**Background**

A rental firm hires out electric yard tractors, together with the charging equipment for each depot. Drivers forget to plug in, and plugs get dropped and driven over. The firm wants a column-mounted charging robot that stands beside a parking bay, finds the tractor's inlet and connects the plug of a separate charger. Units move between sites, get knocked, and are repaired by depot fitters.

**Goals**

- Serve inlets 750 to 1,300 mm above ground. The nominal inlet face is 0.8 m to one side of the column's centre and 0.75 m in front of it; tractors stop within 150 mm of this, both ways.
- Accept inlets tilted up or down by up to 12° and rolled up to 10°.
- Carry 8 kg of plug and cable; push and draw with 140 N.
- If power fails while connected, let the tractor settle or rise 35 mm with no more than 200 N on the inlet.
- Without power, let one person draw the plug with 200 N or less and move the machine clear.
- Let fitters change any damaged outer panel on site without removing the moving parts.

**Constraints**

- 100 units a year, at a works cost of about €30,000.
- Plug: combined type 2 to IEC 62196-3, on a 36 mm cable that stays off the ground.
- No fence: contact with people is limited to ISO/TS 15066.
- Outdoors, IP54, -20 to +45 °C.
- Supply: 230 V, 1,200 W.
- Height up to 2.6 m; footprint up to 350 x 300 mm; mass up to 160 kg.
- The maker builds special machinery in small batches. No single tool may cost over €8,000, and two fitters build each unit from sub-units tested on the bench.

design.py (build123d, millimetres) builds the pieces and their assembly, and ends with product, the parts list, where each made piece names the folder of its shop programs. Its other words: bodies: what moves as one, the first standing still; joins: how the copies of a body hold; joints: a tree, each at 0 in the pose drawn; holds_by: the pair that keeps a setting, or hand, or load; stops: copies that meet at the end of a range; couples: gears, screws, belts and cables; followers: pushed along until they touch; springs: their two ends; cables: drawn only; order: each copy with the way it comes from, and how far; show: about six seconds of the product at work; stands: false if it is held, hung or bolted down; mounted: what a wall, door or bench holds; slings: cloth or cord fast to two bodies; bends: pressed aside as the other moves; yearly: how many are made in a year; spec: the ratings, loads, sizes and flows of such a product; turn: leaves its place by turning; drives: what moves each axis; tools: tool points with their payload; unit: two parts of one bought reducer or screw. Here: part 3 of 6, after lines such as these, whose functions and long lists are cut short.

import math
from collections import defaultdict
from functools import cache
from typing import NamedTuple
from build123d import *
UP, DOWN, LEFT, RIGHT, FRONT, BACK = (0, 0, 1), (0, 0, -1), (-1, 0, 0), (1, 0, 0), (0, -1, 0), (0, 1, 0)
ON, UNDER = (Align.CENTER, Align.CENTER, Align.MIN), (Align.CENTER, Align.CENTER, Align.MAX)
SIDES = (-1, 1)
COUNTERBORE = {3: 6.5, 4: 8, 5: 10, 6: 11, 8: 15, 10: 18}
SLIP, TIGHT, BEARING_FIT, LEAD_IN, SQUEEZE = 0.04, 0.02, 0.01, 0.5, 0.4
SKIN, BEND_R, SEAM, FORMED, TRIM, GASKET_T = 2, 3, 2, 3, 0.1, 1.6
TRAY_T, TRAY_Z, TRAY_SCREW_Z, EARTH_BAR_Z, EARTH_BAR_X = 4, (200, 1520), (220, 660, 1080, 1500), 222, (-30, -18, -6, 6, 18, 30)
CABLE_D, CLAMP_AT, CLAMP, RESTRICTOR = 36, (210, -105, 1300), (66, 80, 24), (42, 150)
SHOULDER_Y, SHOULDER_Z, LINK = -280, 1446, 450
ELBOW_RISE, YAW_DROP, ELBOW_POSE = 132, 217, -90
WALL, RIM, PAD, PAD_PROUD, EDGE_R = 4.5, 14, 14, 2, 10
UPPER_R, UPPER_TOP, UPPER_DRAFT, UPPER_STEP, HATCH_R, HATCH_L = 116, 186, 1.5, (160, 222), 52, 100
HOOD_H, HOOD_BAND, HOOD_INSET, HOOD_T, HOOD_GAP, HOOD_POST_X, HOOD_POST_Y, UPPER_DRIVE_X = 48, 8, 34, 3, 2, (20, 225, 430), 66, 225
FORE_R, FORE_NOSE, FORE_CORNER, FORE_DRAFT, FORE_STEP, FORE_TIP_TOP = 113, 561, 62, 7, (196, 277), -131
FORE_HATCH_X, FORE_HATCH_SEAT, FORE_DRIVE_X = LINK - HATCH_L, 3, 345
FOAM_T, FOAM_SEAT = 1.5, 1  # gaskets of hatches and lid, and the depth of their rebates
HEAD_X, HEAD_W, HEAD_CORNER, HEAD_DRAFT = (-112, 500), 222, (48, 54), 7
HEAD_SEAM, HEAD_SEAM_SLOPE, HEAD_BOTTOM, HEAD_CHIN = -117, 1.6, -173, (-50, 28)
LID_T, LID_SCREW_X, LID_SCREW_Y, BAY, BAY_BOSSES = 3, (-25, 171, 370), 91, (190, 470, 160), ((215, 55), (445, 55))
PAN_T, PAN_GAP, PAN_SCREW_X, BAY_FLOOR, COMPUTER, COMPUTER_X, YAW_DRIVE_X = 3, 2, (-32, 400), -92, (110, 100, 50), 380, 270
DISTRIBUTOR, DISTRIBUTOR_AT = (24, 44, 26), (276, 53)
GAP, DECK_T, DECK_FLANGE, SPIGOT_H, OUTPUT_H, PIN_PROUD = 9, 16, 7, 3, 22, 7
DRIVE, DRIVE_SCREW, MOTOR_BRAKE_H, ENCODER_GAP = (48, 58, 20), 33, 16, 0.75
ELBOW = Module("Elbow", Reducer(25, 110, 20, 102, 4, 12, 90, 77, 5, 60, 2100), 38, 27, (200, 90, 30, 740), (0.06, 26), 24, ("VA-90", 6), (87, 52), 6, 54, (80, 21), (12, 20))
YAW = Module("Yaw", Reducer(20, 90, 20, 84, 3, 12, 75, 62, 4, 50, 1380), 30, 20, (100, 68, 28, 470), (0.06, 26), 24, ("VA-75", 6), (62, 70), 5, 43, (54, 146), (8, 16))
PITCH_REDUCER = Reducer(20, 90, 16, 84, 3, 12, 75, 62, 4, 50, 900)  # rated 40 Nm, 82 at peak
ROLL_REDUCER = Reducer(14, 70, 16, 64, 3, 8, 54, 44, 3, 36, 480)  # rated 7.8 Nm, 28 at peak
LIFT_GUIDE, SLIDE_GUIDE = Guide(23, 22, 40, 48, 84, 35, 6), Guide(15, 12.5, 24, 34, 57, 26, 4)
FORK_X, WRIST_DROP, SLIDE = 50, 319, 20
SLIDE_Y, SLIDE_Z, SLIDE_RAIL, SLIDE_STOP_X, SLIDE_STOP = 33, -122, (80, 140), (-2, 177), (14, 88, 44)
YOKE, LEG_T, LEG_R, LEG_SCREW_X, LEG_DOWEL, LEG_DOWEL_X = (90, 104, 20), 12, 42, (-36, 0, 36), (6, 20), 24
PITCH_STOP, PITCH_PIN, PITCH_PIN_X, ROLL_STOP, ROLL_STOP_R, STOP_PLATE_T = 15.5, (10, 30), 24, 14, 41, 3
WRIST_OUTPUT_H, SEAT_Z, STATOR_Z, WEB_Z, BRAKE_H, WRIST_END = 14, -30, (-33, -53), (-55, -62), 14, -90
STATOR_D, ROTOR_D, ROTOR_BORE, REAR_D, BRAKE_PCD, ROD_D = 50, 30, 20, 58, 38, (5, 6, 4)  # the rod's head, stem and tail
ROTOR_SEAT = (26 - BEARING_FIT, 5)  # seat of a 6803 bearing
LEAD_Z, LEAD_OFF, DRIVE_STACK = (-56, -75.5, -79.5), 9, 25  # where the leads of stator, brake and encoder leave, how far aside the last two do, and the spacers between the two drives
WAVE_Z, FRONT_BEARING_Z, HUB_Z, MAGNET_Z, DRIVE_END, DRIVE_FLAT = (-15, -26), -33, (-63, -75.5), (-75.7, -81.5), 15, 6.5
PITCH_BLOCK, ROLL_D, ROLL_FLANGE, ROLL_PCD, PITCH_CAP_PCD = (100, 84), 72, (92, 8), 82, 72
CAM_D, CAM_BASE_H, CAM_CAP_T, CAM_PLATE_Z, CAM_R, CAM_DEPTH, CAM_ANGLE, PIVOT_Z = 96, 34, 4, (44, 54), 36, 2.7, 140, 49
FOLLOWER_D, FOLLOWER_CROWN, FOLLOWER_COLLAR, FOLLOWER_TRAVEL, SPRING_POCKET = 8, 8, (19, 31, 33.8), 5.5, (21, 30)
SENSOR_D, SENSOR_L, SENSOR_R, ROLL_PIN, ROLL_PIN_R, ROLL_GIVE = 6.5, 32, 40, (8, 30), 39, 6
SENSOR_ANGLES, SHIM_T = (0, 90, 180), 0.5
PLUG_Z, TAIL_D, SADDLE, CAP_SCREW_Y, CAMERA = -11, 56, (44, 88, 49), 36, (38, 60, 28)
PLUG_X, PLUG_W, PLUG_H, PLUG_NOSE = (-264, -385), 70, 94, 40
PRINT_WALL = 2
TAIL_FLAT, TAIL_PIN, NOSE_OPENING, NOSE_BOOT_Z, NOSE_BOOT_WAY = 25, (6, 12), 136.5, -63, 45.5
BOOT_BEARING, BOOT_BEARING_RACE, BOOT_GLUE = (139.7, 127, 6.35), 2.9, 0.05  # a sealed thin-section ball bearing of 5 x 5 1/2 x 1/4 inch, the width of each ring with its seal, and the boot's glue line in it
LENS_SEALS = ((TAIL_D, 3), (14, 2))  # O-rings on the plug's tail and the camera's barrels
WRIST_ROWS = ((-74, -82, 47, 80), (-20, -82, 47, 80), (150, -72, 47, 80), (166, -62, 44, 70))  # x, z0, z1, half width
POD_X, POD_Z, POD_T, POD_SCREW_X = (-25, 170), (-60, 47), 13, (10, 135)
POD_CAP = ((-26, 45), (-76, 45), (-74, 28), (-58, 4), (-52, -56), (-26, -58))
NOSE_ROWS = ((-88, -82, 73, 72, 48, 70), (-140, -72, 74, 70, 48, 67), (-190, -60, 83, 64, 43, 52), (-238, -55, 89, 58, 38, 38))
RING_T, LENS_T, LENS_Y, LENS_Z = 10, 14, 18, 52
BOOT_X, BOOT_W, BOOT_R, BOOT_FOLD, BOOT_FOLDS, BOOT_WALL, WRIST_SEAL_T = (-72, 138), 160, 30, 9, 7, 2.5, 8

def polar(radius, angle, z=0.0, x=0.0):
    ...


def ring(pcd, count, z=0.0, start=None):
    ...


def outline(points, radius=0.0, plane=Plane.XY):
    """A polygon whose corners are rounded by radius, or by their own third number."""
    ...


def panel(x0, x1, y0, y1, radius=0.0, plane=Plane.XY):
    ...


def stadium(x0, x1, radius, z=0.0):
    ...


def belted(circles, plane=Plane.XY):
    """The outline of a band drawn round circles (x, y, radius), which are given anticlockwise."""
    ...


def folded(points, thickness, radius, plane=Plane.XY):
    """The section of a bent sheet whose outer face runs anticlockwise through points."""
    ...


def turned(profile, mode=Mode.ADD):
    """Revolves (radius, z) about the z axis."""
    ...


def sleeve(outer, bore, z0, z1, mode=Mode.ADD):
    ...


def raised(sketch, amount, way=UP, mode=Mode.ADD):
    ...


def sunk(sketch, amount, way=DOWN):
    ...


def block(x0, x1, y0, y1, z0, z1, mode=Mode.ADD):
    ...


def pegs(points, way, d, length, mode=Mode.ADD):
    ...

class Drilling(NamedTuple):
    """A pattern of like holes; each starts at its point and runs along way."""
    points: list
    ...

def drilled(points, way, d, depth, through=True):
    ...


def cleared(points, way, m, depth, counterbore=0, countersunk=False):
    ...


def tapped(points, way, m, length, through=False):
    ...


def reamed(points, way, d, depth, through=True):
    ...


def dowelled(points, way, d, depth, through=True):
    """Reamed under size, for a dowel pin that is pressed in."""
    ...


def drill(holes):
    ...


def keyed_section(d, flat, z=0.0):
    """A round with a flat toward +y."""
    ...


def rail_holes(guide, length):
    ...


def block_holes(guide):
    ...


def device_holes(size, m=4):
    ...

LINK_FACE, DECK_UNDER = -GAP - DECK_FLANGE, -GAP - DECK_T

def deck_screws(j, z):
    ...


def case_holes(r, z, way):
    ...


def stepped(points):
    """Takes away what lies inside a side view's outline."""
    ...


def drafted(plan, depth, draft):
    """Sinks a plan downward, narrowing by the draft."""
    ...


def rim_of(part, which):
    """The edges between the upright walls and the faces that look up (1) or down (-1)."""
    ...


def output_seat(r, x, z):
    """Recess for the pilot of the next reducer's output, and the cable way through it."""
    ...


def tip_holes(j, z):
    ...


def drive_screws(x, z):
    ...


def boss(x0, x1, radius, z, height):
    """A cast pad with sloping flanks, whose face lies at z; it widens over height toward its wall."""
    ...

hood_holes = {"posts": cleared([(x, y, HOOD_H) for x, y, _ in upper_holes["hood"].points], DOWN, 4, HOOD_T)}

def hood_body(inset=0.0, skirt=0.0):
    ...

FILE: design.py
def make_hood():
    with BuildPart() as hood:
        add(hood_body(skirt=-HOOD_GAP))
        add(hood_body(HOOD_T), mode=Mode.SUBTRACT)
        drill(hood_holes)
    return hood.part


def make_hood_gasket():
    """Foam that the hood's rim squeezes by a third."""
    with BuildPart() as gasket:
        raised(stadium(0, LINK, UPPER_R), 1.5 * HOOD_GAP)
        sunk(stadium(0, LINK, UPPER_R - 6), 1.5 * HOOD_GAP, UP)
    return gasket.part


# Two like hatches: one over the yaw reducer's screws and the drive, and one under the elbow's belt and motor
HATCH_Z, FORE_BOTTOM, HATCH_RIM, HATCH_REBATE = FORE_TIP_TOP - FORE_HATCH_SEAT, PAD_PROUD - YAW_DROP, HATCH_R + 14, HATCH_R + 3.5
HATCH_SCREWS = [polar(HATCH_R + 8, a, 0, HATCH_L * (abs(a) < 90))[:2] for a in range(-120, 181, 60)]
fore_holes = tip_holes(YAW, -YAW_DROP) | {
    "deck": tapped(deck_screws(ELBOW, LINK_FACE), DOWN, 6, RIM, True),
    "hatch": tapped([(FORE_HATCH_X + x, y, HATCH_Z) for x, y in HATCH_SCREWS], DOWN, 4, 7.2),
    "lower hatch": tapped([(x, y, FORE_BOTTOM) for x, y in HATCH_SCREWS], UP, 4, 7.2),
    "drive": tapped(drive_screws(FORE_DRIVE_X, PAD - YAW_DROP), DOWN, 3, 7),
}
FORE_PAD, FORE_FOOT = (FORE_HATCH_X, LINK, 44), (LINK - 24, LINK, 42)


@cache
def forearm_body(inset=0.0):
    """A tub that flares upward, deep at the elbow and stepped down to the tip."""
    (x0, x1), lean = FORE_STEP, math.tan(math.radians(FORE_DRAFT))
    top, bottom, tip = LINK_FACE - inset, FORE_BOTTOM + inset, FORE_TIP_TOP - inset
    less = inset / math.cos(math.radians(FORE_DRAFT)) + (LINK_FACE - top) * lean
    r, nose, corner = FORE_R - less, FORE_NOSE - less, FORE_CORNER - less
    plan = belted([(0, 0, r), (nose - corner, corner - r, corner), (nose - corner, r - corner, corner)], Plane.XY.offset(top))
    with BuildPart() as body:
        drafted(plan, top - bottom, FORE_DRAFT)
        slope = (x1 - x0) / (LINK_FACE - FORE_TIP_TOP)
        x0, x1 = (x0 + (LINK_FACE - z) * slope - inset * math.hypot(1, slope) for z in (0, tip))
        stepped([(x0, 0), (700, 0), (700, tip), (x1, tip, 14 + inset)])
        fillet(body.edges().filter_by(Axis.Y).group_by(Axis.Z)[-1], 16 - inset)
        fillet(rim_of(body.part, 1), EDGE_R - inset)
        fillet(rim_of(body.part, -1), 4 if inset else 7)
    return body.part


def forearm_room(stock=0.0):
    radius, reach = ELBOW.opening
    with BuildPart() as room:
        add(forearm_body(WALL))
        add(boss(0, reach, radius + 22, LINK_FACE - RIM, RIM), mode=Mode.SUBTRACT)
        add(boss(FORE_HATCH_X, LINK, HATCH_RIM, HATCH_Z - WALL, WALL), mode=Mode.SUBTRACT)
        for holes in (fore_holes["hatch"], fore_holes["lower hatch"]):
            with Locations(*[Plane(p, z_dir=holes.way).location for p in holes.points]):
                Cone(7.5, 4.5, 12.5, align=ON, mode=Mode.SUBTRACT)
        add(boss(*FORE_PAD[:2], FORE_PAD[2] - 0.4 * stock, PAD - YAW_DROP + stock, -PAD - stock), mode=Mode.SUBTRACT)
    return room.part


def make_forearm():
    with BuildPart() as arm:
        add(forearm_body())
        add(boss(*FORE_FOOT, -YAW_DROP, PAD_PROUD + 1))
        add(forearm_room(), mode=Mode.SUBTRACT)
        sunk(stadium(0, ELBOW.opening[1], ELBOW.opening[0], LINK_FACE), RIM + 1)
        sunk(stadium(FORE_HATCH_X, LINK, HATCH_RIM, FORE_TIP_TOP + 1), FORE_HATCH_SEAT + 1)
        for x, z, way in ((FORE_HATCH_X, HATCH_Z, DOWN), (0, FORE_BOTTOM, UP)):
            sunk(stadium(x, x + HATCH_L, HATCH_REBATE, z), FOAM_SEAT, way)
            sunk(stadium(x, x + HATCH_L, HATCH_R, z), 9, way)
        output_seat(YAW.reducer, LINK, -YAW_DROP)
        drill(fore_holes)
    return arm.part


hatch_holes = {"rim": cleared([(x, y, SKIN) for x, y in HATCH_SCREWS], DOWN, 4, SKIN)}


def make_hatch():
    with BuildPart() as hatch:
        raised(stadium(0, HATCH_L, HATCH_RIM - 0.5), SKIN)
        drill(hatch_holes)
    return hatch.part


def make_hatch_gasket():
    with BuildPart() as gasket:
        raised(stadium(0, HATCH_L, HATCH_REBATE - 0.5), FOAM_T)
        sunk(stadium(0, HATCH_L, HATCH_R), FOAM_T, UP)
    return gasket.part


# The head: a white frame over a dark pan, parted on a seam that rises toward the tail
SEAM_AT = Location((0, 0, HEAD_SEAM), (0, -HEAD_SEAM_SLOPE, 0))
LID_SCREWS, BAY_REBATE = [(x, s * LID_SCREW_Y) for x in LID_SCREW_X for s in SIDES] + [(BAY[1] + 12, 0)], 4
PAN_POSTS = [(x, s * SLIDE_Y) for x in PAN_SCREW_X for s in SIDES]
SLIDE_PAD, SLIDE_PAD_H = (-42, 188, 25, 42), 16.5
FLOOR_SLOT = (-40, 140, 22)

head_holes = {
    "deck": tapped(deck_screws(YAW, LINK_FACE), DOWN, 5, 12, True),
    "lid": tapped([(x, y, LINK_FACE) for x, y in LID_SCREWS], DOWN, 4, 8.2),
    "bay": tapped([(x, s * y, BAY_FLOOR) for x, y in BAY_BOSSES for s in SIDES], DOWN, 4, 8),
    "rails": tapped([(SLIDE_RAIL[0] + p[0], s * SLIDE_Y, SLIDE_Z) for s in SIDES for p in rail_holes(SLIDE_GUIDE, SLIDE_RAIL[1])["seat"].points], UP, 4, 9.5),
    "stops": tapped([(x, s * SLIDE_Y, SLIDE_Z) for x in SLIDE_STOP_X for s in SIDES], UP, 5, 10.5),
    "pan": tapped([(x, y, SLIDE_Z) for x, y in PAN_POSTS], UP, 5, 8),
    "drains": drilled([(x, s * 53, SLIDE_Z) for x in (35, 330) for s in SIDES], UP, 5.5, 20),  # the casting is also bolted down by them while it is milled
}


def head_plan(less, z):
    (x0, x1), w, (r0, r1) = HEAD_X, HEAD_W / 2 - less, HEAD_CORNER
    return outline([(x0 + less, -w, r0 - less), (x1 - less, -w, r1 - less), (x1 - less, w, r1 - less), (x0 + less, w, r0 - less)], plane=Plane.XY.offset(z))


def head_flare(inset, top, bottom):
    drafted(head_plan(inset / math.cos(math.radians(HEAD_DRAFT)) + (LINK_FACE - top) * math.tan(math.radians(HEAD_DRAFT)), top), top - bottom, HEAD_DRAFT)


@cache
def head_body(inset=0.0):
    with BuildPart() as body:
        head_flare(inset, LINK_FACE - inset, HEAD_BOTTOM)
        split(bisect_by=Plane(SEAM_AT).offset(inset))
        fillet(rim_of(body.part, 1), EDGE_R - inset)
        if inset:
            fillet(rim_of(body.part, -1), 4)
    return body.part


def head_pads(stock=0.0):
    """Two strips under the floor for the slide's rails and stops."""
    x0, x1, y0, y1 = SLIDE_PAD
    with BuildPart() as pads:
        for s in SIDES:
            loft([panel(x0 - g, x1 + g, s * (y0 - g), s * (y1 + g), 6 + g, Plane.XY.offset(z)) for g, z in ((0, SLIDE_Z - stock), (2, SLIDE_Z + SLIDE_PAD_H))], ruled=True)
            with Locations((PAN_SCREW_X[1], s * SLIDE_Y, SLIDE_Z - stock)):
                Cone(6, 9, 19 + stock, align=ON)
    return pads.part


def head_room(stock=0.0):
    radius, reach = YAW.opening
    with BuildPart() as room:
        add(head_body(WALL))
        add(boss(0, reach, radius + 16, LINK_FACE - 12, 12), mode=Mode.SUBTRACT)
        add(head_pads(), mode=Mode.SUBTRACT)
        for x, y in LID_SCREWS:
            with Locations((x + 7 * (y == 0), y * 1.1, LINK_FACE - 13.5)):
                Cone(16, 19, 11.5, align=ON, mode=Mode.SUBTRACT)
        with Locations(*[(x, y, BAY_FLOOR + stock) for x, y, _ in head_holes["bay"].points]):
            Cone(9, 6, 18 + stock, align=UNDER, mode=Mode.SUBTRACT)
    return room.part


def bay_opening(inset, z):
    return panel(BAY[0] + inset, BAY[1] - inset, inset - BAY[2] / 2, BAY[2] / 2 - inset, 20 - inset, Plane.XY.offset(z))


def make_head_frame():
    with BuildPart() as frame:
        add(head_body())
        add(head_pads())
        add(head_room(), mode=Mode.SUBTRACT)
        sunk(stadium(0, YAW.opening[1], YAW.opening[0], LINK_FACE), 13)
        sunk(bay_opening(0, LINK_FACE), 13)
        sunk(bay_opening(-BAY_REBATE, LINK_FACE), FOAM_SEAT)
        sunk(stadium(*FLOOR_SLOT, SLIDE_Z), SLIDE_PAD_H + 1, UP)
        drill(head_holes)
    return frame.part


lid_holes = {"frame": cleared([(x, y, LID_T) for x, y in LID_SCREWS], DOWN, 4, LID_T)}


def make_head_lid():
    """Forked round the deck, so that it slides off over the tail with the head in place."""
    with BuildPart() as lid:
        raised(head_plan(EDGE_R + 1, 0), LID_T)
        sunk(stadium(2 * HEAD_X[0], YAW.opening[1], YAW.opening[0] + 17), LID_T, UP)
        drill(lid_holes)
    return lid.part


def make_lid_gasket():
    with BuildPart() as gasket:
        raised(bay_opening(0.5 - BAY_REBATE, 0), FOAM_T)
        sunk(bay_opening(0, 0), FOAM_T, UP)
    return gasket.part


def make_pan_gasket():
    """Foam under the frame's edge, which the pan's rim squeezes by a third."""
    def plan(inset):
        less = [inset + (LINK_FACE - HEAD_SEAM - x * math.tan(math.radians(HEAD_SEAM_SLOPE))) * math.tan(math.radians(HEAD_DRAFT)) for x in HEAD_X]
        half = [(x - s * d, HEAD_W / 2 - d, r - d) for x, s, r, d in zip(HEAD_X, SIDES, HEAD_CORNER, less)]
        return outline(half + [(x, -y, r) for x, y, r in half[::-1]])

    with BuildPart() as gasket:
        raised(plan(0), 1.5 * PAN_GAP, DOWN)
        sunk(plan(6), 1.5 * PAN_GAP)
    return gasket.part


def boot_plan(inset, z, x=0.0):
    return panel(x + BOOT_X[0] + inset, x + BOOT_X[1] - inset, inset - BOOT_W / 2, BOOT_W / 2 - inset, BOOT_R - inset, Plane.XY.offset(z))


PAN_JOINT, PAN_STRAP, STRAP_SCREW = FORK_X + sum(BOOT_X) / 2, (64, 3), (16, -146)  # where the pan is parted; its straps' length and thickness; and their screws' distance from the joint, and height
PAN_INWARD = {s: (0, -s * math.cos(math.radians(HEAD_DRAFT)), math.sin(math.radians(HEAD_DRAFT))) for s in SIDES}  # square to its leaning sides


def pan_side(z, inset=0.0):
    """Half the pan's width at a height, on a face that lies inset from its outside."""
    lean = math.radians(HEAD_DRAFT)
    return HEAD_W / 2 + (z - LINK_FACE) * math.tan(lean) - inset / math.cos(lean)


def strap_points(side, depth=0.0, x=0.0):
    (run, z), (_, across, rise) = STRAP_SCREW, PAN_INWARD[side]
    return [(x + k * run, side * pan_side(z) + across * depth, z + rise * depth) for k in SIDES]


pan_holes = {"posts": cleared([(x, y, HEAD_BOTTOM) for x, y in PAN_POSTS], UP, 5, PAN_T)} | {s: cleared(strap_points(s, x=PAN_JOINT), PAN_INWARD[s], 4, PAN_T) for s in SIDES}
strap_holes = {"pan": tapped(strap_points(1, PAN_T), PAN_INWARD[1], 4, PAN_STRAP[1], True)}


def pan_body(inset=0.0):
    (x, slope), bottom = HEAD_CHIN, HEAD_BOTTOM + inset
    with BuildPart() as body:
        head_flare(inset, HEAD_SEAM + 40, bottom)
        x += inset * math.tan(math.radians(slope / 2))
        chin = polar(-90, -slope, x=x)
        stepped([(x, bottom, 40 - inset), (x + 30, bottom), (x + 30, bottom - 9), (chin[0], bottom - 9), (chin[0], bottom + chin[1])])
        fillet(rim_of(body.part, -1), 9 - inset)
    return body.part


def make_head_pan(side):
    """The rear (1) or front (-1) half. It is formed whole and sawn across the boot's opening, so that either half slides off along the head with the wrist in place."""
    with BuildPart() as pan:
        add(pan_body())
        add(pan_body(PAN_T), mode=Mode.SUBTRACT)
        split(bisect_by=Plane(SEAM_AT).offset(-PAN_GAP), keep=Keep.BOTTOM)
        sunk(boot_plan(BOOT_FOLD, HEAD_BOTTOM, FORK_X), PAN_T, UP)
        drill(pan_holes)
        split(bisect_by=Plane.YZ.offset(PAN_JOINT), keep=Keep.TOP if side > 0 else Keep.BOTTOM)
    return pan.part


def make_pan_strap():
    """Laps the pan's joint from within, in sealant; it serves either side."""
    (length, t), low, high = PAN_STRAP, HEAD_BOTTOM + PAN_T, HEAD_SEAM - 7
    line = [(BOOT_W / 2 - 4, low), (pan_side(low, PAN_T), low), (pan_side(high, PAN_T), high)]
    with BuildPart() as strap:
        extrude(folded(line, t, t + 1, Plane.YZ), length / 2, both=True)
        drill(strap_holes)
    return strap.part


bay_holes = {
    "frame": cleared([(x, y, TRAY_T) for x, y, _ in head_holes["bay"].points], DOWN, 4, TRAY_T),
    "computer": tapped([(COMPUTER_X, p[1], TRAY_T) for p in device_holes(COMPUTER)["ears"].points], DOWN, 4, TRAY_T, True),
    "drive": tapped(drive_screws(YAW_DRIVE_X, TRAY_T), DOWN, 3, TRAY_T, True),
    "distributor": tapped([(DISTRIBUTOR_AT[0] + p[1], DISTRIBUTOR_AT[1], TRAY_T) for p in device_holes(DISTRIBUTOR, 3)["ears"].points], DOWN, 3, TRAY_T, True),
}


def make_bay_tray():
    with BuildPart() as tray:
        raised(panel(BAY[0] + 14, BAY[1] - 14, 12 - BAY[2] / 2, BAY[2] / 2 - 12, 10), TRAY_T)
        drill(bay_holes)
    return tray.part


# ---------------------------------------------------------------- sprung slide and fork

YOKE_Z = SLIDE_Z - SLIDE_GUIDE.height - YOKE[2]
SPRING_Z = YOKE_Z + YOKE[2] / 2
stop_holes = {
    "frame": cleared([(0, s * SLIDE_Y, -SLIDE_STOP[2]) for s in SIDES], UP, 5, SLIDE_STOP[2], 8),
    "sensor": drilled([(-SLIDE_STOP[0] / 2, 0, SPRING_Z - SLIDE_Z)], RIGHT, SENSOR_D + 0.1, SLIDE_STOP[0]),  # in the front stop
    "rod": dowelled([(-SLIDE_STOP[0] / 2, 0, SPRING_Z - SLIDE_Z)], RIGHT, 12, 10, False),  # in the rear stop
}


def make_slide_stop():
    t, w, h = SLIDE_STOP
    with BuildPart() as stop:
        extrude(panel(-w / 2, w / 2, -h, 0, 1, Plane.YZ), t / 2, both=True)
        drill(stop_holes)
    return stop.part


yoke_holes = {
    "blocks": cleared([(x, s * SLIDE_Y + y, 0) for s in SIDES for x, y, _ in block_holes(SLIDE_GUIDE)["table"].points], UP, 4, YOKE[2], 10),
    "near leg": tapped([(x, -YOKE[1] / 2, YOKE[2] / 2) for x in LEG_SCREW_X], BACK, 6, 16),
    "far leg": tapped([(x, YOKE[1] / 2, YOKE[2] / 2) for x in LEG_SCREW_X], FRONT, 6, 16),
    "near dowels": dowelled([(s * LEG_DOWEL_X, -YOKE[1] / 2, YOKE[2] / 2) for s in SIDES], BACK, LEG_DOWEL[0], 13, False),
    "far dowels": dowelled([(s * LEG_DOWEL_X, YOKE[1] / 2, YOKE[2] / 2) for s in SIDES], FRONT, LEG_DOWEL[0], 13, False),
    "pin": dowelled([(YOKE[0] / 2, 0, YOKE[2] / 2)], LEFT, 12, 15, False),
    "magnet": drilled([(-YOKE[0] / 2, 0, YOKE[2] / 2)], RIGHT, 6.1, 3, False),
}


def make_yoke():
    length, w, t = YOKE
    with BuildPart() as yoke:
        raised(panel(-length / 2, length / 2, -w / 2, w / 2, 2), t)
        drill(yoke_holes)
    return yoke.part


LEG_TOP, LEG_SEAT = WRIST_DROP + YOKE_Z + YOKE[2], (37 + BEARING_FIT, 7.5)  # a 6805 bearing floats in this seat
PITCH_PIN_Y = (PITCH_BLOCK[0] / 2 + PITCH_PIN[0] / 2 + PITCH_PIN_X * math.sin(math.radians(PITCH_STOP))) / math.cos(math.radians(PITCH_STOP))  # the housing's top meets either pin


def leg_holes(driven):
    face, way = (LEG_T, DOWN) if driven else (0, UP)
    holes = {"yoke": cleared([(x, LEG_TOP - YOKE[2] / 2, face) for x in LEG_SCREW_X], way, 6, LEG_T, 6),
             "dowels": reamed([(s * LEG_DOWEL_X, LEG_TOP - YOKE[2] / 2, face) for s in SIDES], way, LEG_DOWEL[0] + BEARING_FIT, LEG_T)}
    own = {"output": cleared(ring(PITCH_REDUCER.out_pcd, 8, LEG_T), DOWN, 4, LEG_T, 4.5), "stops": dowelled([(s * PITCH_PIN_X, PITCH_PIN_Y, LEG_T) for s in SIDES], DOWN, PITCH_PIN[0], LEG_T)}
    return holes | own if driven else holes


def make_leg(driven):
    """One leg is bolted to the pitch reducer's output; the other holds the opposite bearing."""
    with BuildPart() as leg:
        raised(belted([(0, 0, LEG_R), (LEG_R - 2, LEG_TOP - 5, 5), (2 - LEG_R, LEG_TOP - 5, 5)]), LEG_T)
        sunk(panel(-24, 24, 78 if driven else 54, LEG_TOP - 30, 10), LEG_T, UP)
        if driven:
            sleeve(PITCH_REDUCER.pilot, 0, 0, SPIGOT_H + 1, Mode.SUBTRACT)
        else:
            sleeve(LEG_SEAT[0], 0, LEG_T - LEG_SEAT[1], LEG_T, Mode.SUBTRACT)
            sleeve(34, 0, 0, LEG_T, Mode.SUBTRACT)
        drill(leg_holes(driven))
    return leg.part


# ---------------------------------------------------------------- pitch and roll joints

PITCH_MID, PITCH_SIDE = -YOKE[1] / 2, PITCH_BLOCK[0] / 2
PITCH_ENDS = (PITCH_MID + PITCH_BLOCK[1] / 2, PITCH_MID - PITCH_BLOCK[1] / 2)
ROLL_SPIGOT, ROLL_FACE = 64, PITCH_BLOCK[0] / 2 - WRIST_END
BRAKE_Z = WEB_Z[1] - BRAKE_H
WRIST_DRIVE_X = (PITCH_SIDE, PITCH_SIDE + 3 + DRIVE_STACK)  # the feet of the pitch drive, on the housing's back, and of the roll drive behind it


def make_wrist_case(r):
    """Its back holds the rotor shaft's front bearing."""
    top, room, seat, lip = -WRIST_OUTPUT_H, r.out_d / 2 - 6, (ROTOR_SEAT[0] + 2 * BEARING_FIT) / 2, FRONT_BEARING_Z + ROTOR_SEAT[1] + 0.1
    with BuildPart() as case:
        turned([(room, top), (r.case_d / 2, top), (r.case_d / 2, SEAT_Z), (STATOR_D / 2 - SLIP / 2, SEAT_Z), (STATOR_D / 2 - SLIP / 2, SEAT_Z - 1.5), (STATOR_D / 2 - LEAD_IN, SEAT_Z - 2), (seat + 2, SEAT_Z - 2),
                (seat + 2, FRONT_BEARING_Z), (seat + 0.3, FRONT_BEARING_Z), (seat, FRONT_BEARING_Z + 0.3), (seat, lip), (seat - 1, lip), (seat - 1, WAVE_Z[1] - 0.5), (room, WAVE_Z[1] - 0.5)])
        drill(case_holes(r, top, DOWN))
    return case.part


def motor_room(end):
    """Stator seat, bearing seat in the web, and the room of brake and encoder."""
    s, b, (web0, web1) = STATOR_D / 2, ROTOR_SEAT[0] / 2, WEB_Z
    return [(s + LEAD_IN, SEAT_Z), (s, SEAT_Z - LEAD_IN), (s, STATOR_Z[1]), (s - 3, STATOR_Z[1]), (s - 3, web0), (b, web0), (b, web0 - ROTOR_SEAT[1]), (b - 1, web0 - ROTOR_SEAT[1]), (b - 1, web1), (REAR_D / 2, web1), (REAR_D / 2, end)]


def housing_holes(r, outside):
    return {
        "case": tapped(ring(r.case_pcd, r.case_n, SEAT_Z), DOWN, 3, 11),
        "brake": tapped(ring(BRAKE_PCD, 3, WEB_Z[1], 90), UP, 3, WEB_Z[0] - WEB_Z[1], True),
        "phases": Drilling([(0, -outside, LEAD_Z[0])], BACK, 7, outside - 17.5, False, tip=2.1),  # it opens behind the stator's end turns; both holes are potted
        "leads": drilled([(LEAD_OFF, -outside, sum(LEAD_Z[1:]) / 2)], BACK, 8, outside - 22),
    }


pitch_holes = housing_holes(PITCH_REDUCER, PITCH_SIDE) | {
    "cap": tapped(ring(PITCH_CAP_PCD, 4, PITCH_ENDS[1]), UP, 4, 12),
    "roll": tapped([(PITCH_SIDE, y, PITCH_MID + x) for x, y, _ in ring(ROLL_PCD, 4)], LEFT, 5, 9.5),
    "drives": tapped([(-PITCH_SIDE, s * DRIVE_SCREW, PITCH_MID) for s in SIDES], RIGHT, 3, 7),
    "shell": tapped([(i * 38, -PITCH_SIDE, PITCH_MID + s * 32) for i in SIDES for s in SIDES], BACK, 4, 10),
}


def make_pitch_housing():
    a, (z0, z1) = PITCH_BLOCK[0] / 2, PITCH_ENDS
    with BuildPart() as housing:
        raised(panel(-a, a, -a, a, 5, Plane.XY.offset(z1)), z0 - z1)
        turned([(0, z0), (PITCH_REDUCER.case_d / 2 + 0.5, z0), (PITCH_REDUCER.case_d / 2 + 0.5, SEAT_Z), *motor_room(z1), (0, z1)], Mode.SUBTRACT)
        pegs([(a, 0, PITCH_MID)], LEFT, ROLL_SPIGOT, 2.5, Mode.SUBTRACT)
        drill(pitch_holes)
    return housing.part


pitch_cap_holes = {"housing": cleared(ring(PITCH_CAP_PCD, 4, -6), UP, 4, 6, countersunk=True)}
PITCH_CAP_PROFILE = [(0, 3), (REAR_D / 2 - LEAD_IN, 3), (REAR_D / 2 - SLIP / 2, 2.5), (REAR_D / 2 - SLIP / 2, 0), (42, 0), (42, -6), (14.2, -6), (14.2, -10), (12.5 + BEARING_FIT / 2, -10), (12.5 + BEARING_FIT / 2, -16.5), (12, -17), (0, -17)]


def make_pitch_cap():
    with BuildPart() as cap:
        turned(PITCH_CAP_PROFILE)
        drill(pitch_cap_holes)
    return cap.part


roll_holes = housing_holes(ROLL_REDUCER, ROLL_D / 2) | {"flange": cleared(ring(ROLL_PCD, 4, WRIST_END + ROLL_FLANGE[1]), DOWN, 5, ROLL_FLANGE[1])}
ROLL_PROFILE = [*motor_room(WRIST_END - 2), (ROLL_SPIGOT / 2 - LEAD_IN, WRIST_END - 2), (ROLL_SPIGOT / 2 - SLIP / 2, WRIST_END - 1.5), (ROLL_SPIGOT / 2 - SLIP / 2, WRIST_END), (ROLL_FLANGE[0] / 2, WRIST_END),
                (ROLL_FLANGE[0] / 2, WRIST_END + ROLL_FLANGE[1]), (ROLL_D / 2, WRIST_END + ROLL_FLANGE[1]), (ROLL_D / 2, SEAT_Z)]


def make_roll_housing():
    with BuildPart() as housing:
        turned(ROLL_PROFILE)
        drill(roll_holes)
    return housing.part


def make_roll_stop():
    """A ring under the reducer's screws, with two horns between which a pin of the cam base swings."""
    r, horn = ROLL_REDUCER, ROLL_STOP + math.degrees(math.asin(ROLL_PIN[0] / 2 / ROLL_STOP_R))
    with BuildPart() as plate:
        with BuildSketch():
            Circle(ROLL_D / 2)
            for s in SIDES:
                corners = ((r.case_pcd / 2 + 2, horn), (ROLL_STOP_R + 5, horn), (ROLL_STOP_R + 5, horn + 12), (r.case_pcd / 2 + 2, horn + 20))
                add(outline([polar(radius, s * a - 90)[:2] for radius, a in corners], 1))
            Circle(r.out_d / 2 + 0.5, mode=Mode.SUBTRACT)
        extrude(amount=STOP_PLATE_T)
        drill(roll_stop_holes)
    return plate.part


roll_stop_holes = {"case": cleared(ring(ROLL_REDUCER.case_pcd, ROLL_REDUCER.case_n, STOP_PLATE_T), DOWN, 3, STOP_PLATE_T)}
# Every part on the rotor shaft stops on a shoulder; wave generator and brake hub are driven by flats.
# The encoder's two rings slip on by hand and are held by retaining compound, so that no fitting force passes a bearing.
BEARING_R, END_R, MAGNET_R, SHOULDER_R = 8.5 + BEARING_FIT / 2, DRIVE_END / 2 - TIGHT, 7 - SLIP / 2, 9.7
ROTOR_SHAFT_PROFILE = [(4, WAVE_Z[0]), (END_R - LEAD_IN, WAVE_Z[0]), (END_R, WAVE_Z[0] - LEAD_IN), (END_R, WAVE_Z[1]), (BEARING_R - 0.3, WAVE_Z[1]), (BEARING_R, WAVE_Z[1] - 0.3), (BEARING_R, FRONT_BEARING_Z),
                       (SHOULDER_R, FRONT_BEARING_Z), (ROTOR_BORE / 2 - 0.025, FRONT_BEARING_Z - 1), (ROTOR_BORE / 2 - 0.025, -51), (11.5, -51), (11.5, -53.5), (SHOULDER_R, -53.5), (SHOULDER_R, WEB_Z[0]),
                       (BEARING_R, WEB_Z[0]), (BEARING_R, HUB_Z[0] + 0.3), (BEARING_R - 0.3, HUB_Z[0]), (END_R, HUB_Z[0]), (END_R, MAGNET_Z[0]), (MAGNET_R, MAGNET_Z[0]), (MAGNET_R, -79.7), (MAGNET_R - 0.3, -80), (4, -80)]
SHAFT_FLATS = (WAVE_Z, (HUB_Z[0], -80))


def make_rotor_shaft():
    with BuildPart() as shaft:
        turned(ROTOR_SHAFT_PROFILE)
        for z0, z1 in SHAFT_FLATS:
            block(-DRIVE_END, DRIVE_END, DRIVE_FLAT - TIGHT, DRIVE_END, z0, z1, Mode.SUBTRACT)
    return shaft.part


ROD_HEAD, ROD_STEM, ROD_TAIL = ((d + allowance) / 2 for d, allowance in zip(ROD_D, (TIGHT, 0, -SLIP)))
ROD_PROFILE = [(0, 0), (ROD_HEAD - 0.3, 0), (ROD_HEAD, -0.3), (ROD_HEAD, -WRIST_OUTPUT_H), (ROD_STEM, -WRIST_OUTPUT_H), (ROD_STEM, MAGNET_Z[1]), (ROD_TAIL, MAGNET_Z[1]), (ROD_TAIL, MAGNET_Z[1] - 3.7), (ROD_TAIL - 0.3, MAGNET_Z[1] - 4), (0, MAGNET_Z[1] - 4)]


def make_sensor_rod():
    with BuildPart() as rod:
        turned(ROD_PROFILE)
    return rod.part


def stack_holes(height):
    return {"screws": cleared(ring(BRAKE_PCD, 3, 0, 90), UP, 3, height)}


def make_stacked_ring(outer, bore, height):
    """The body of a brake or an encoder; three screws hold both."""
    with BuildPart() as unit:
        sleeve(outer, bore, 0, height)
        drill(stack_holes(height))
    return unit.part


# ---------------------------------------------------------------- compliant mount and plug holder
# z runs forward from the roll output, and y is up.
# Cones, crowns and guides are packed with waterproof PTFE grease, which the nose's boot keeps clean.

FOLLOWERS = ring(2 * CAM_R, 4)
CAM_CAP_SCREWS, POST_D, POST_HEAD = 56, 16, (22, 3)
SPRING_FLOOR, POST_SHOULDER = CAM_BASE_H - SPRING_POCKET[1], PIVOT_Z - 5 - SHIM_T


def sensor_places(z):
    """One over the pivot and one to each side of it: tilt, lean and turn each read differently."""
    return [polar(SENSOR_R, a, z) for a in SENSOR_ANGLES]


cam_base_holes = {
    "output": cleared(ring(ROLL_REDUCER.out_pcd, 8, CAM_BASE_H), DOWN, 3, CAM_BASE_H, 17),
    "cap": tapped(ring(CAM_CAP_SCREWS, 4, CAM_BASE_H, 0), DOWN, 4, 10),
    "followers": reamed([(x, y, SPRING_FLOOR) for x, y, _ in FOLLOWERS], DOWN, FOLLOWER_D, SPRING_FLOOR),
    "sensor": drilled(sensor_places(CAM_BASE_H), DOWN, SENSOR_D + 0.1, CAM_BASE_H),
    "pin": dowelled([(0, -ROLL_PIN_R, CAM_BASE_H)], DOWN, ROLL_PIN[0], 13, False),
    "stop": dowelled([(0, -ROLL_STOP_R, 0)], UP, ROLL_PIN[0], 14, False),
}
CAM_BASE_PROFILE = [(ROLL_REDUCER.pilot / 2, 0), (CAM_D / 2, 0), (CAM_D / 2, CAM_BASE_H), (POST_D / 2, CAM_BASE_H), (POST_D / 2, 7.5), (POST_HEAD[0] / 2 + 1, 7.5), (POST_HEAD[0] / 2 + 1, 4), (ROLL_REDUCER.pilot / 2, 4)]


def make_cam_base():
    with BuildPart() as base:
        turned(CAM_BASE_PROFILE)
        pegs([(x, y, CAM_BASE_H) for x, y, _ in FOLLOWERS], DOWN, *SPRING_POCKET, Mode.SUBTRACT)
        drill(cam_base_holes)
    return base.part


cam_cap_holes = {
    "base": cleared(ring(CAM_CAP_SCREWS, 4, CAM_CAP_T, 0), DOWN, 4, CAM_CAP_T, countersunk=True),
    "followers": reamed([(x, y, CAM_CAP_T) for x, y, _ in FOLLOWERS], DOWN, FOLLOWER_D, CAM_CAP_T),
    "sensor": drilled(sensor_places(CAM_CAP_T), DOWN, 7, CAM_CAP_T),
    "pin": drilled([(0, -ROLL_PIN_R, CAM_CAP_T)], DOWN, ROLL_PIN[0] + 0.5, CAM_CAP_T),
    "post": reamed([(0, 0, CAM_CAP_T)], DOWN, POST_D + 0.1, CAM_CAP_T),
}


def make_cam_cap():
    with BuildPart() as cap:
        Cylinder(CAM_D / 2 - 3, CAM_CAP_T, align=ON)
        drill(cam_cap_holes)
    return cap.part


post_holes = {"screw": tapped([(0, 0, PIVOT_Z + 4.8)], DOWN, 8, 14)}
POST_PROFILE = [(0, 4.5), (POST_HEAD[0] / 2, 4.5), (POST_HEAD[0] / 2, 7.5), (POST_D / 2 + TIGHT, 7.5), (POST_D / 2 + TIGHT, CAM_BASE_H - 1), (POST_D / 2 - 0.2, CAM_BASE_H), (POST_D / 2 - 0.2, POST_SHOULDER),
                (6 - SLIP / 4, POST_SHOULDER), (6 - SLIP / 4, PIVOT_Z + 4.3), (5.5, PIVOT_Z + 4.8), (0, PIVOT_Z + 4.8)]


def make_cam_post():
    with BuildPart() as post:
        turned(POST_PROFILE)
        drill(post_holes)
    return post.part


CROWN_Z = CAM_PLATE_Z[0] + CAM_DEPTH - FOLLOWER_CROWN / math.sin(math.radians(CAM_ANGLE / 2))  # centre of a follower's crown, as it sits in its cone
FOLLOWER_R = FOLLOWER_D / 2 - 0.03
CROWN_EDGE = CROWN_Z + math.sqrt(FOLLOWER_CROWN ** 2 - FOLLOWER_R ** 2)


def make_follower():
    """Its collar stays 0.2 under the cap, as set by the shim on the post, so that the crown always presses in its cone."""
    r, (d, z0, z1) = FOLLOWER_R, FOLLOWER_COLLAR
    with BuildPart() as follower:
        with BuildSketch(Plane.XZ):
            with BuildLine():
                Polyline((0, CROWN_Z + FOLLOWER_CROWN), (0, 0), (r - LEAD_IN, 0), (r, LEAD_IN), (r, z0), (d / 2, z0), (d / 2, z1), (r, z1), (r, CROWN_EDGE))
                TangentArc((0, CROWN_Z + FOLLOWER_CROWN), (r, CROWN_EDGE), tangent=(1, 0))
            make_face()
        revolve(axis=Axis.Z)
    return follower.part


SADDLE_SCREWS = ((-39, 12), (39, 12), (0, 28))
cam_plate_holes = {"saddle": cleared([(x, y, CAM_PLATE_Z[0]) for x, y in SADDLE_SCREWS], UP, 5, CAM_PLATE_Z[1] - CAM_PLATE_Z[0], countersunk=True),
                   "magnet": drilled(sensor_places(CAM_PLATE_Z[0]), UP, 6.1, 3, False)}
NOTCH_W = ROLL_PIN[0] + 2 * ROLL_PIN_R * math.tan(math.radians(ROLL_GIVE))
ROLL_NOTCH = (-NOTCH_W / 2, NOTCH_W / 2, -6 - ROLL_PIN_R, 6 - ROLL_PIN_R, 4.2)  # a pin of the base stands in it, and ends the plate's turn
SPHERICAL_SEAT = (22 - TIGHT - BEARING_FIT, PIVOT_Z - 3.5)  # seat of a GE12 bearing
CAM_PLATE_PROFILE = [(9.8, CAM_PLATE_Z[0]), (CAM_D / 2, CAM_PLATE_Z[0]), (CAM_D / 2, CAM_PLATE_Z[1]), (SPHERICAL_SEAT[0] / 2, CAM_PLATE_Z[1]), (SPHERICAL_SEAT[0] / 2, SPHERICAL_SEAT[1]), (9.8, SPHERICAL_SEAT[1])]


def make_cam_plate():
    with BuildPart() as plate:
        turned(CAM_PLATE_PROFILE)
        with Locations(*[(x, y, CAM_PLATE_Z[0]) for x, y, _ in FOLLOWERS]):
            Cone(CAM_DEPTH * math.tan(math.radians(CAM_ANGLE / 2)), 0, CAM_DEPTH, align=ON, mode=Mode.SUBTRACT)
        sunk(panel(*ROLL_NOTCH, Plane.XY.offset(CAM_PLATE_Z[1])), CAM_PLATE_Z[1] - CAM_PLATE_Z[0])
        drill(cam_plate_holes)
    return plate.part


def make_spherical_inner():
    with BuildPart() as ball:
        Sphere(9)
        sleeve(20, 12, -5, 5, Mode.INTERSECT)
    return ball.part


def make_spherical_outer():
    with BuildPart() as outer:
        Cylinder(11, 7)
        Sphere(9.03, mode=Mode.SUBTRACT)
    return outer.part


SADDLE_Z = (CAM_PLATE_Z[1], CAM_PLATE_Z[1] + SADDLE[0])
SADDLE_TOP, CAP_SCREW_Z, EAR_T, EAR_X = PLUG_Z + SADDLE[2], (SADDLE_Z[0] + 11, SADDLE_Z[1] - 10), 12, 31.5
RING_SCREWS, NOSE_SCREW_Y, CAMERA_Z = ((-36, 15), (36, 15), (0, 30)), 26, SADDLE_Z[1] - CAMERA[0] / 2
saddle_holes = {
    "plate": tapped([(x, y, SADDLE_Z[0]) for x, y in SADDLE_SCREWS], UP, 5, 12),
    "ring": tapped([(x, y, SADDLE_Z[1]) for x, y in RING_SCREWS], DOWN, 3, 11),
    "cap": tapped([(s * CAP_SCREW_Y, PLUG_Z, z) for s in SIDES for z in CAP_SCREW_Z], BACK, 5, 14),
    "camera": tapped([(s * (CAMERA[1] / 2 + 4), SADDLE_TOP, CAMERA_Z) for s in SIDES], FRONT, 3, 7),
    "near shell": tapped([(SADDLE[1] / 2, NOSE_SCREW_Y, z) for z in CAP_SCREW_Z], LEFT, 4, 10),
    "far shell": tapped([(-SADDLE[1] / 2, NOSE_SCREW_Y, z) for z in CAP_SCREW_Z], RIGHT, 4, 10),
}


def tail_section(z):
    """The flat on the plug's tail clocks it in the saddle, and the flat's end stops on the saddle's face."""
    with BuildSketch(Plane.XY.offset(z)) as section:
        with Locations((0, PLUG_Z)):
            add(keyed_section(TAIL_D, TAIL_FLAT))
        fillet(section.vertices().group_by(Axis.Y)[-1], 8.5)
    return section.sketch


def make_plug_saddle():
    with BuildPart() as saddle:
        raised(panel(-SADDLE[1] / 2, SADDLE[1] / 2, PLUG_Z, SADDLE_TOP, 1, Plane.XY.offset(SADDLE_Z[0])), SADDLE[0])
        sunk(tail_section(SADDLE_Z[0]), SADDLE[0], UP)
        drill(saddle_holes)
    return saddle.part


TAIL_PIN_AT = (0, PLUG_Z - TAIL_D / 2 - 6, sum(CAP_SCREW_Z) / 2)  # it stands in the tail, and takes the pull when the plug is drawn
plug_cap_holes = {"saddle": cleared([(x, PLUG_Z - 1 - EAR_T, z) for x, _, z in saddle_holes["cap"].points], BACK, 5, EAR_T), "pin": dowelled([TAIL_PIN_AT], BACK, TAIL_PIN[0], 7)}


def make_plug_cap():
    w, top, under = SADDLE[1] / 2, PLUG_Z - 1, PLUG_Z - TAIL_D / 2 - 6
    half = [(w, top, 1), (w, top - EAR_T, 1), (EAR_X, top - EAR_T, 0), (EAR_X, top - EAR_T - 4, 0), (16, under, 10)]
    with BuildPart() as cap:
        raised(outline(half + [(-x, y, r) for x, y, r in half[::-1]], plane=Plane.XY.offset(SADDLE_Z[0] + 5)), SADDLE[0] - 8)
        pegs([(0, PLUG_Z, SADDLE_Z[0])], UP, TAIL_D, SADDLE[0], Mode.SUBTRACT)
        drill(plug_cap_holes)
    return cap.part


PLUG_REAR, PLUG_FRONT = (-x - ROLL_FACE for x in PLUG_X)
OUTLET_SLOPE, OUTLET = 35, (0, -76, 139)
OUTLET_WAY = (0, -math.sin(math.radians(OUTLET_SLOPE)), -math.cos(math.radians(OUTLET_SLOPE)))


def make_plug():
    """Combined type 2 DC plug to IEC 62196-3, with a keyed tail for a robot's clamp; its contacts and lock are left out"""
    def plan(inset, z):
        return panel(inset - PLUG_W / 2, PLUG_W / 2 - inset, PLUG_Z - PLUG_H / 2 + inset, PLUG_Z + PLUG_H / 2 - inset, 24 - inset, Plane.XY.offset(z))

    ac, dc, face = PLUG_Z + 19, PLUG_Z - 26, PLUG_FRONT + PLUG_NOSE
    with BuildPart() as plug:
        loft([plan(4, PLUG_REAR), plan(0, PLUG_REAR + 8), plan(0, PLUG_FRONT)], ruled=True)
        pegs([(0, PLUG_Z, PLUG_REAR)], DOWN, TAIL_D, PLUG_REAR - SADDLE_Z[1])
        raised(tail_section(SADDLE_Z[1]), SADDLE[0] - 7, DOWN)
        chamfer(plug.edges().group_by(Axis.Z)[0], 1.5)
        pegs([TAIL_PIN_AT], BACK, TAIL_PIN[0] + 0.2, TAIL_PIN[1] + 1, Mode.SUBTRACT)
        pegs([OUTLET], tuple(-v for v in OUTLET_WAY), CABLE_D + 10, 52)
        with BuildSketch(Plane.XY.offset(PLUG_FRONT)):  # the nose, inside the vehicle's inlet
            with Locations((0, ac)):
                Circle(25.5)
                with Locations((0, 28)):
                    Rectangle(60, 18, mode=Mode.SUBTRACT)
            with Locations((0, dc)):
                SlotOverall(62, 34)
        extrude(amount=PLUG_NOSE)
        pegs([(x, ac + y, face) for x, y in ((0, 0), (-16, 0), (16, 0), (-8, -13.9), (8, -13.9))], DOWN, 9, 28, Mode.SUBTRACT)
        pegs([(s * 8, ac + 11.2, face) for s in SIDES], DOWN, 5, 28, Mode.SUBTRACT)
        pegs([(s * 13.5, dc, face) for s in SIDES], DOWN, 16, 32, Mode.SUBTRACT)
    return plug.part


camera_holes = {"ears": cleared([(x, SADDLE_TOP + 3, z) for x, _, z in saddle_holes["camera"].points], FRONT, 3, 3)}


def make_camera():
    length, w, h = CAMERA
    with BuildPart() as camera:
        raised(panel(-w / 2, w / 2, SADDLE_TOP, SADDLE_TOP + h, 3, Plane.XY.offset(SADDLE_Z[1])), length, DOWN)
        block(-w / 2 - 8, w / 2 + 8, SADDLE_TOP, SADDLE_TOP + 3, CAMERA_Z - 6, CAMERA_Z + 6)
        pegs([(s * LENS_Y, LENS_Z, SADDLE_Z[1]) for s in SIDES], UP, LENS_SEALS[1][0], RING_T + LENS_T - 1)
        drill(camera_holes)
    return camera.part


def nose_plan(row, inset=0.0, forward=0.0):
    x, y0, y1, w, lower, upper = row
    half = [(w - inset, y0 + inset, lower - inset), (w - inset, y1 - inset, upper - inset)]
    return outline(half + [(-a, b, r) for a, b, r in half[::-1]], plane=Plane.XY.offset(-x - ROLL_FACE + forward))


def nose_shell_holes(side):
    return {"saddle": cleared([(side * (SADDLE[1] / 2 + 6), NOSE_SCREW_Y, z) for z in CAP_SCREW_Z], (-side, 0, 0), 4, 6)}


def nose_room(inset):
    with BuildPart() as room:
        loft([nose_plan(row, inset, PRINT_WALL * (k == 0) + (k == 3)) for k, row in enumerate(NOSE_ROWS)])
    return room.part


NOSE_REAR = -NOSE_ROWS[0][0] - ROLL_FACE
BOOT_BEARING_Z = (NOSE_REAR + PRINT_WALL, NOSE_REAR + PRINT_WALL + BOOT_BEARING[2])


def make_nose_shell(side):
    """A groove in the rear holds the boot's bearing, and the far half has a tongue behind the seam; both are laid in sealant"""
    with BuildPart() as shell:
        with BuildPart(mode=Mode.PRIVATE) as solid:
            loft([nose_plan(row) for row in NOSE_ROWS])
        add(solid.part)
        add(nose_room(PRINT_WALL), mode=Mode.SUBTRACT)
        with BuildPart(mode=Mode.PRIVATE) as collar:
            sleeve(BOOT_BEARING[0] + 2 * PRINT_WALL, 0, BOOT_BEARING_Z[0], BOOT_BEARING_Z[1] + PRINT_WALL)
            add(nose_room(PRINT_WALL / 2), mode=Mode.INTERSECT)
        add(collar.part)
        sleeve(NOSE_OPENING, 0, NOSE_REAR, BOOT_BEARING_Z[1] + PRINT_WALL, Mode.SUBTRACT)
        sleeve(BOOT_BEARING[0] + 0.4, 0, BOOT_BEARING_Z[0], BOOT_BEARING_Z[1] + 0.2, Mode.SUBTRACT)
        seats = nose_shell_holes(side)["saddle"].points
        with BuildPart(mode=Mode.PRIVATE) as bosses:
            pegs([(x - side * 6, y, z) for x, y, z in seats], (side, 0, 0), 14, 30)
            add(solid.part, mode=Mode.INTERSECT)
        add(bosses.part)
        pegs(seats, (side, 0, 0), COUNTERBORE[4], 30, Mode.SUBTRACT)
        split(bisect_by=Plane.YZ.offset(side * 0.1), keep=Keep.TOP if side > 0 else Keep.BOTTOM)
        for inset, x0, x1 in ((PRINT_WALL / 2, -5, -1), (PRINT_WALL + 0.2, -2, 5)) * (side < 0):
            with BuildPart(mode=Mode.PRIVATE) as tongue:
                block(x0, x1, -100, 100, NOSE_REAR + PRINT_WALL + 0.2, SADDLE_Z[1] - 6)
                add(nose_room(inset), mode=Mode.INTERSECT)
                add(nose_room(2 * PRINT_WALL - 0.3), mode=Mode.SUBTRACT)
                sleeve(BOOT_BEARING[0] + 2 * PRINT_WALL + 0.4, 0, NOSE_REAR, BOOT_BEARING_Z[1] + PRINT_WALL + 0.5, Mode.SUBTRACT)  # it stops short of the bearing's collar
            add(tongue.part)
        drill(nose_shell_holes(side))
    return shell.part


NOSE_BOOT_WAYS = [(polar(NOSE_BOOT_WAY, a - 90, NOSE_BOOT_Z), d) for a, d in ((-25, 5), (0, 5), (25, 4))]  # the leads of camera, stator and board, sealed in

def nose_boot_line():
    """The front and the back of its section: a collar on the roll housing, a rolling fold that gives for tilt, and a groove that is bonded on the bearing's inner ring, which takes the rim along.
    The nose rolls on that bearing, so that the boot is never twisted by more than its seals' drag of about 0.4 Nm."""
    hub, rim, z, t = ROLL_D / 2 - SQUEEZE, BOOT_BEARING[1] / 2 - BOOT_GLUE, NOSE_BOOT_Z, PRINT_WALL
    (rear, fore), lip, fold, crest = BOOT_BEARING_Z, rim + 2, NOSE_BOOT_WAY + 4.5, NOSE_REAR + 20
    front = [(hub, z + 3), (hub + 3, z + 3), (hub + 3, z), (fold, z, 1.5), (fold + 1, crest, 4), (rim - 1, crest, 4), (rim, fore + 2), (lip, fore + 1.5), (lip, fore - SQUEEZE / 2), (rim, fore - SQUEEZE / 2)]
    back = [(hub, z - t), (fold + t, z - t, 3.5), (fold + 1 + t, crest - t, 2), (rim - 1 - t, crest - t, 2), (rim - t, rear - 2), (lip, rear - 2), (lip, rear + SQUEEZE / 2), (rim, rear + SQUEEZE / 2)]
    return front, back


def make_nose_boot():
    front, back = nose_boot_line()
    with BuildPart() as boot:
        turned(front + back[::-1])
        for place, d in NOSE_BOOT_WAYS:
            pegs([place], DOWN, d, PRINT_WALL, Mode.SUBTRACT)
    return boot.part


BOARD_Z, BOARD_T, BOARD_INSET = SADDLE_Z[1] + 5, 1.6, 7
BOARD = [(BOARD_INSET - w, w - BOARD_INSET, y0 + BOARD_INSET, y1 - BOARD_INSET, corner - BOARD_INSET) for _, y0, y1, w, corner, _ in NOSE_ROWS][-1]
BOARD_WINDOWS = [(0, PLUG_Z, TAIL_D + 4), *[(s * LENS_Y, LENS_Z, 17) for s in SIDES]]
BOARD_PLUG = (4.5, 73)  # its two sockets
ring_holes = {"saddle": cleared([(x, y, BOARD_Z) for x, y in RING_SCREWS], DOWN, 3, 5)}


def make_nose_ring():
    front = NOSE_ROWS[-1]
    with BuildPart() as rim:
        loft([nose_plan(front), nose_plan(front, 0, RING_T - 2), nose_plan(front, 1.5, RING_T)], ruled=True)
        sunk(nose_plan(front, BOARD_INSET - 1, PRINT_WALL), RING_T, UP)
        raised(nose_plan(front, PRINT_WALL + 0.7) - nose_plan(front, 2 * PRINT_WALL + 0.2), 2.5, DOWN)  # a lip behind the shells' edge
        pegs(ring_holes["saddle"].points, DOWN, 8, 3)
        for x, y, d in BOARD_WINDOWS:
            pegs([(x, y, SADDLE_Z[1])], UP, d - 2, RING_T, Mode.SUBTRACT)
        sunk(stadium(-BOARD_PLUG[0], BOARD_PLUG[0], 5.5, SADDLE_Z[1]).translate((0, BOARD_PLUG[1], 0)), RING_T, UP)
        drill(ring_holes)
    return rim.part


def make_holder_board():
    """Light ring round plug and camera, with the inputs of the deflection sensors."""
    with BuildPart() as board:
        with BuildSketch():
            add(panel(*BOARD))
            for x, y, d in BOARD_WINDOWS + [(x, y, 3.2) for x, y in RING_SCREWS]:
                with Locations((x, y)):
                    Circle(d / 2, mode=Mode.SUBTRACT)
        extrude(amount=BOARD_T)
    return board.part


LENS_FACE = SADDLE_Z[1] + RING_T + LENS_T
lens_holes = {"saddle": cleared([(x, y, LENS_FACE) for x, y in RING_SCREWS], DOWN, 3, LENS_FACE - BOARD_Z - BOARD_T, 2)}


LENS_SEAL_Z = LENS_FACE - 5.5
LENS_WAYS = [(x, y, *LENS_SEALS[k > 0]) for k, (x, y, _) in enumerate(BOARD_WINDOWS)]


def make_light_lens():
    """Its three posts hold the board and the ring down on the saddle; O-rings in its bosses seal round plug and camera."""
    front, rim = NOSE_ROWS[-1], RING_T + FOAM_SEAT
    with BuildPart() as lens:
        loft([nose_plan(front, 3, rim), nose_plan(front, 5, RING_T + LENS_T - 5), nose_plan(front, 11, RING_T + LENS_T)], ruled=True)
        loft([nose_plan(front, 6, rim), nose_plan(front, 7.5, RING_T + LENS_T - 6), nose_plan(front, 12, RING_T + LENS_T - 2.5)], ruled=True, mode=Mode.SUBTRACT)
        pegs(lens_holes["saddle"].points, DOWN, 10, 4)
        pegs(lens_holes["saddle"].points, DOWN, 6.5, lens_holes["saddle"].depth)
        for x, y, d, cord in LENS_WAYS:
            pegs([(x, y, LENS_FACE)], DOWN, d + 2 * cord + 3.5, 9.5)
            pegs([(x, y, LENS_FACE)], DOWN, d + 0.3 * cord, LENS_T, Mode.SUBTRACT)
            pegs([(x, y, LENS_SEAL_Z - 0.7 * cord)], UP, d + 1.6 * cord, 1.4 * cord, Mode.SUBTRACT)
        drill(lens_holes)
    return lens.part


def make_lens_gasket():
    front = NOSE_ROWS[-1]
    with BuildPart() as gasket:
        raised(nose_plan(front, 2, RING_T), FOAM_T)
        sunk(nose_plan(front, BOARD_INSET - 1, RING_T), FOAM_T, UP)
    return gasket.part


# The wrist's shell and its two side pods, in the holder's own axes
WRIST_SIDE, WRIST_TOP, POD_MID = WRIST_ROWS[0][3], WRIST_ROWS[0][2], sum(POD_Z) / 2
POD_SCREWS = [(x, POD_MID) for x in POD_SCREW_X]
POD_CAP_SCREWS = [(-48, 28), (-39, -36)]
SHELL_SLOT, SEAL_SQUEEZE = ((44, -24), (22, -56)), (1.5, 1.5)  # half widths and heights of the slot's corners, and the seal's squeeze on slot and housing
DRAIN, DRAIN_X = (0.8, 10), (-62, -46, -30)  # slits in the floor, narrower than the 1 mm probe
wrist_shell_holes = {"housing": cleared([(-x, z - PITCH_MID, y - 6) for x, y, z in pitch_holes["shell"].points], UP, 4, 6)}


def shell_slot(grow, top, plane=Plane.XY):
    """The opening in the shell's front, which comes up round the roll housing and its leads."""
    (w, z), (foot_w, foot) = SHELL_SLOT
    lean = math.atan2(w - foot_w, z - foot)
    half = [(w + grow, top, 0), (w + grow, z - grow * math.tan(lean / 2), 20 + grow), (foot_w + grow * math.tan(math.pi / 4 - lean / 2), foot - grow, 8 + grow)]
    return outline(half + [(-y, z, r) for y, z, r in half[::-1]], plane=plane)


def make_wrist_shell():
    def section(row, inset=0.0, back=0.0):
        x, z0, z1, w = row
        half = [(w - inset, z1 - inset, 4 - inset), (w - inset, z0 + 20 + inset * 0.4, 12 - inset), (w - 24 - inset * 0.4, z0 + inset, 14 - inset)]
        return outline(half + [(-y, z, r) for y, z, r in half[::-1]], plane=Plane.YZ.offset(x + back))

    seats, front = wrist_shell_holes["housing"].points, Plane.YZ.offset(WRIST_ROWS[0][0])
    with BuildPart() as shell:
        with BuildPart(mode=Mode.PRIVATE) as solid:
            loft([section(row) for row in WRIST_ROWS], ruled=True)
        add(solid.part)
        loft([section(row, PRINT_WALL, PRINT_WALL * ((k == 0) - (k == 3))) for k, row in enumerate(WRIST_ROWS)], ruled=True, mode=Mode.SUBTRACT)
        sunk(boot_plan(BOOT_FOLD, WRIST_TOP), PRINT_WALL + 1)
        raised(shell_slot(PRINT_WALL, WRIST_TOP, front), WRIST_SEAL_T, RIGHT)  # the seal's seat
        sunk(shell_slot(0, WRIST_TOP + 1, front), 14, RIGHT)
        with Locations(*[(x, 0, WRIST_ROWS[0][1]) for x in DRAIN_X]):
            Box(DRAIN[1], DRAIN[0], 2 * PRINT_WALL, align=ON, mode=Mode.SUBTRACT)
        with BuildPart(mode=Mode.PRIVATE) as bosses:
            pegs([(x, y, z + 6) for x, y, z in seats], DOWN, 14, 40)
            add(solid.part, mode=Mode.INTERSECT)
        add(bosses.part)
        pegs(seats, DOWN, COUNTERBORE[4], 40, Mode.SUBTRACT)
        for s in SIDES:
            places = [(x, s * WRIST_SIDE, z) for x, z in POD_SCREWS + POD_CAP_SCREWS]
            pegs(places, (0, -s, 0), 9, 11)
            pegs(places, (0, -s, 0), 2.8, 11, Mode.SUBTRACT)
        drill(wrist_shell_holes)
    return shell.part


wrist_seal_holes = {f"lead {k}": drilled([(x, y, WRIST_SEAL_T)], DOWN, d, WRIST_SEAL_T) for k, ((x, y, _), d) in enumerate(NOSE_BOOT_WAYS, 1)}


def make_wrist_seal():
    """Foam that fills the shell's whole slot, up to the neck boot's lip; it grips the roll housing and the three leads."""
    with BuildPart() as seal:
        raised(shell_slot(SEAL_SQUEEZE[0], WRIST_TOP + SQUEEZE), WRIST_SEAL_T)
        sleeve(ROLL_D - 2 * SEAL_SQUEEZE[1], 0, 0, WRIST_SEAL_T, Mode.SUBTRACT)
        drill(wrist_seal_holes)
    return seal.part


def pod_screw_seats(points):
    pegs([(x, y, 0) for x, y in points], UP, 12, POD_T - 1)
    pegs([(x, y, 3) for x, y in points], UP, 7.5, POD_T, Mode.SUBTRACT)
    pegs([(x, y, 0) for x, y in points], UP, 4, POD_T, Mode.SUBTRACT)


def make_pod():
    """Side fender; it is the same above and below its middle, and so serves both sides."""
    def plan(inset, z, wall=0.0):
        h, front = (POD_Z[1] - POD_Z[0]) / 2 - inset, POD_X[0] + min(inset, 2.5) + wall
        return outline([(front, -h, 1), (POD_X[1] - inset * 1.4, -h, 14 - inset / 2), (POD_X[1] - inset * 1.4, h, 14 - inset / 2), (front, h, 1)], plane=Plane.XY.offset(z))

    with BuildPart() as pod:
        loft([plan(0, 0), plan(1, 4), plan(11, POD_T)], ruled=True)
        loft([plan(inset, z, PRINT_WALL) for inset, z in ((4, 0), (4.5, 3), (12.5, POD_T - 2.5))], ruled=True, mode=Mode.SUBTRACT)
        pod_screw_seats([(x, 0) for x in POD_SCREW_X])
    return pod.part


def make_pod_cap(side):
    """The pod's white front, with the knob on its top."""
    with BuildPart() as cap:
        extrude(outline([(x, side * z) for x, z in POD_CAP], 4), POD_T, taper=12)
        pegs([(-64, side * 40, 9)], (0, side, 0), 16, 28)
        pod_screw_seats([(x, side * z) for x, z in POD_CAP_SCREWS])
    return cap.part


BOOT_H = WRIST_DROP + HEAD_BOTTOM - WRIST_TOP
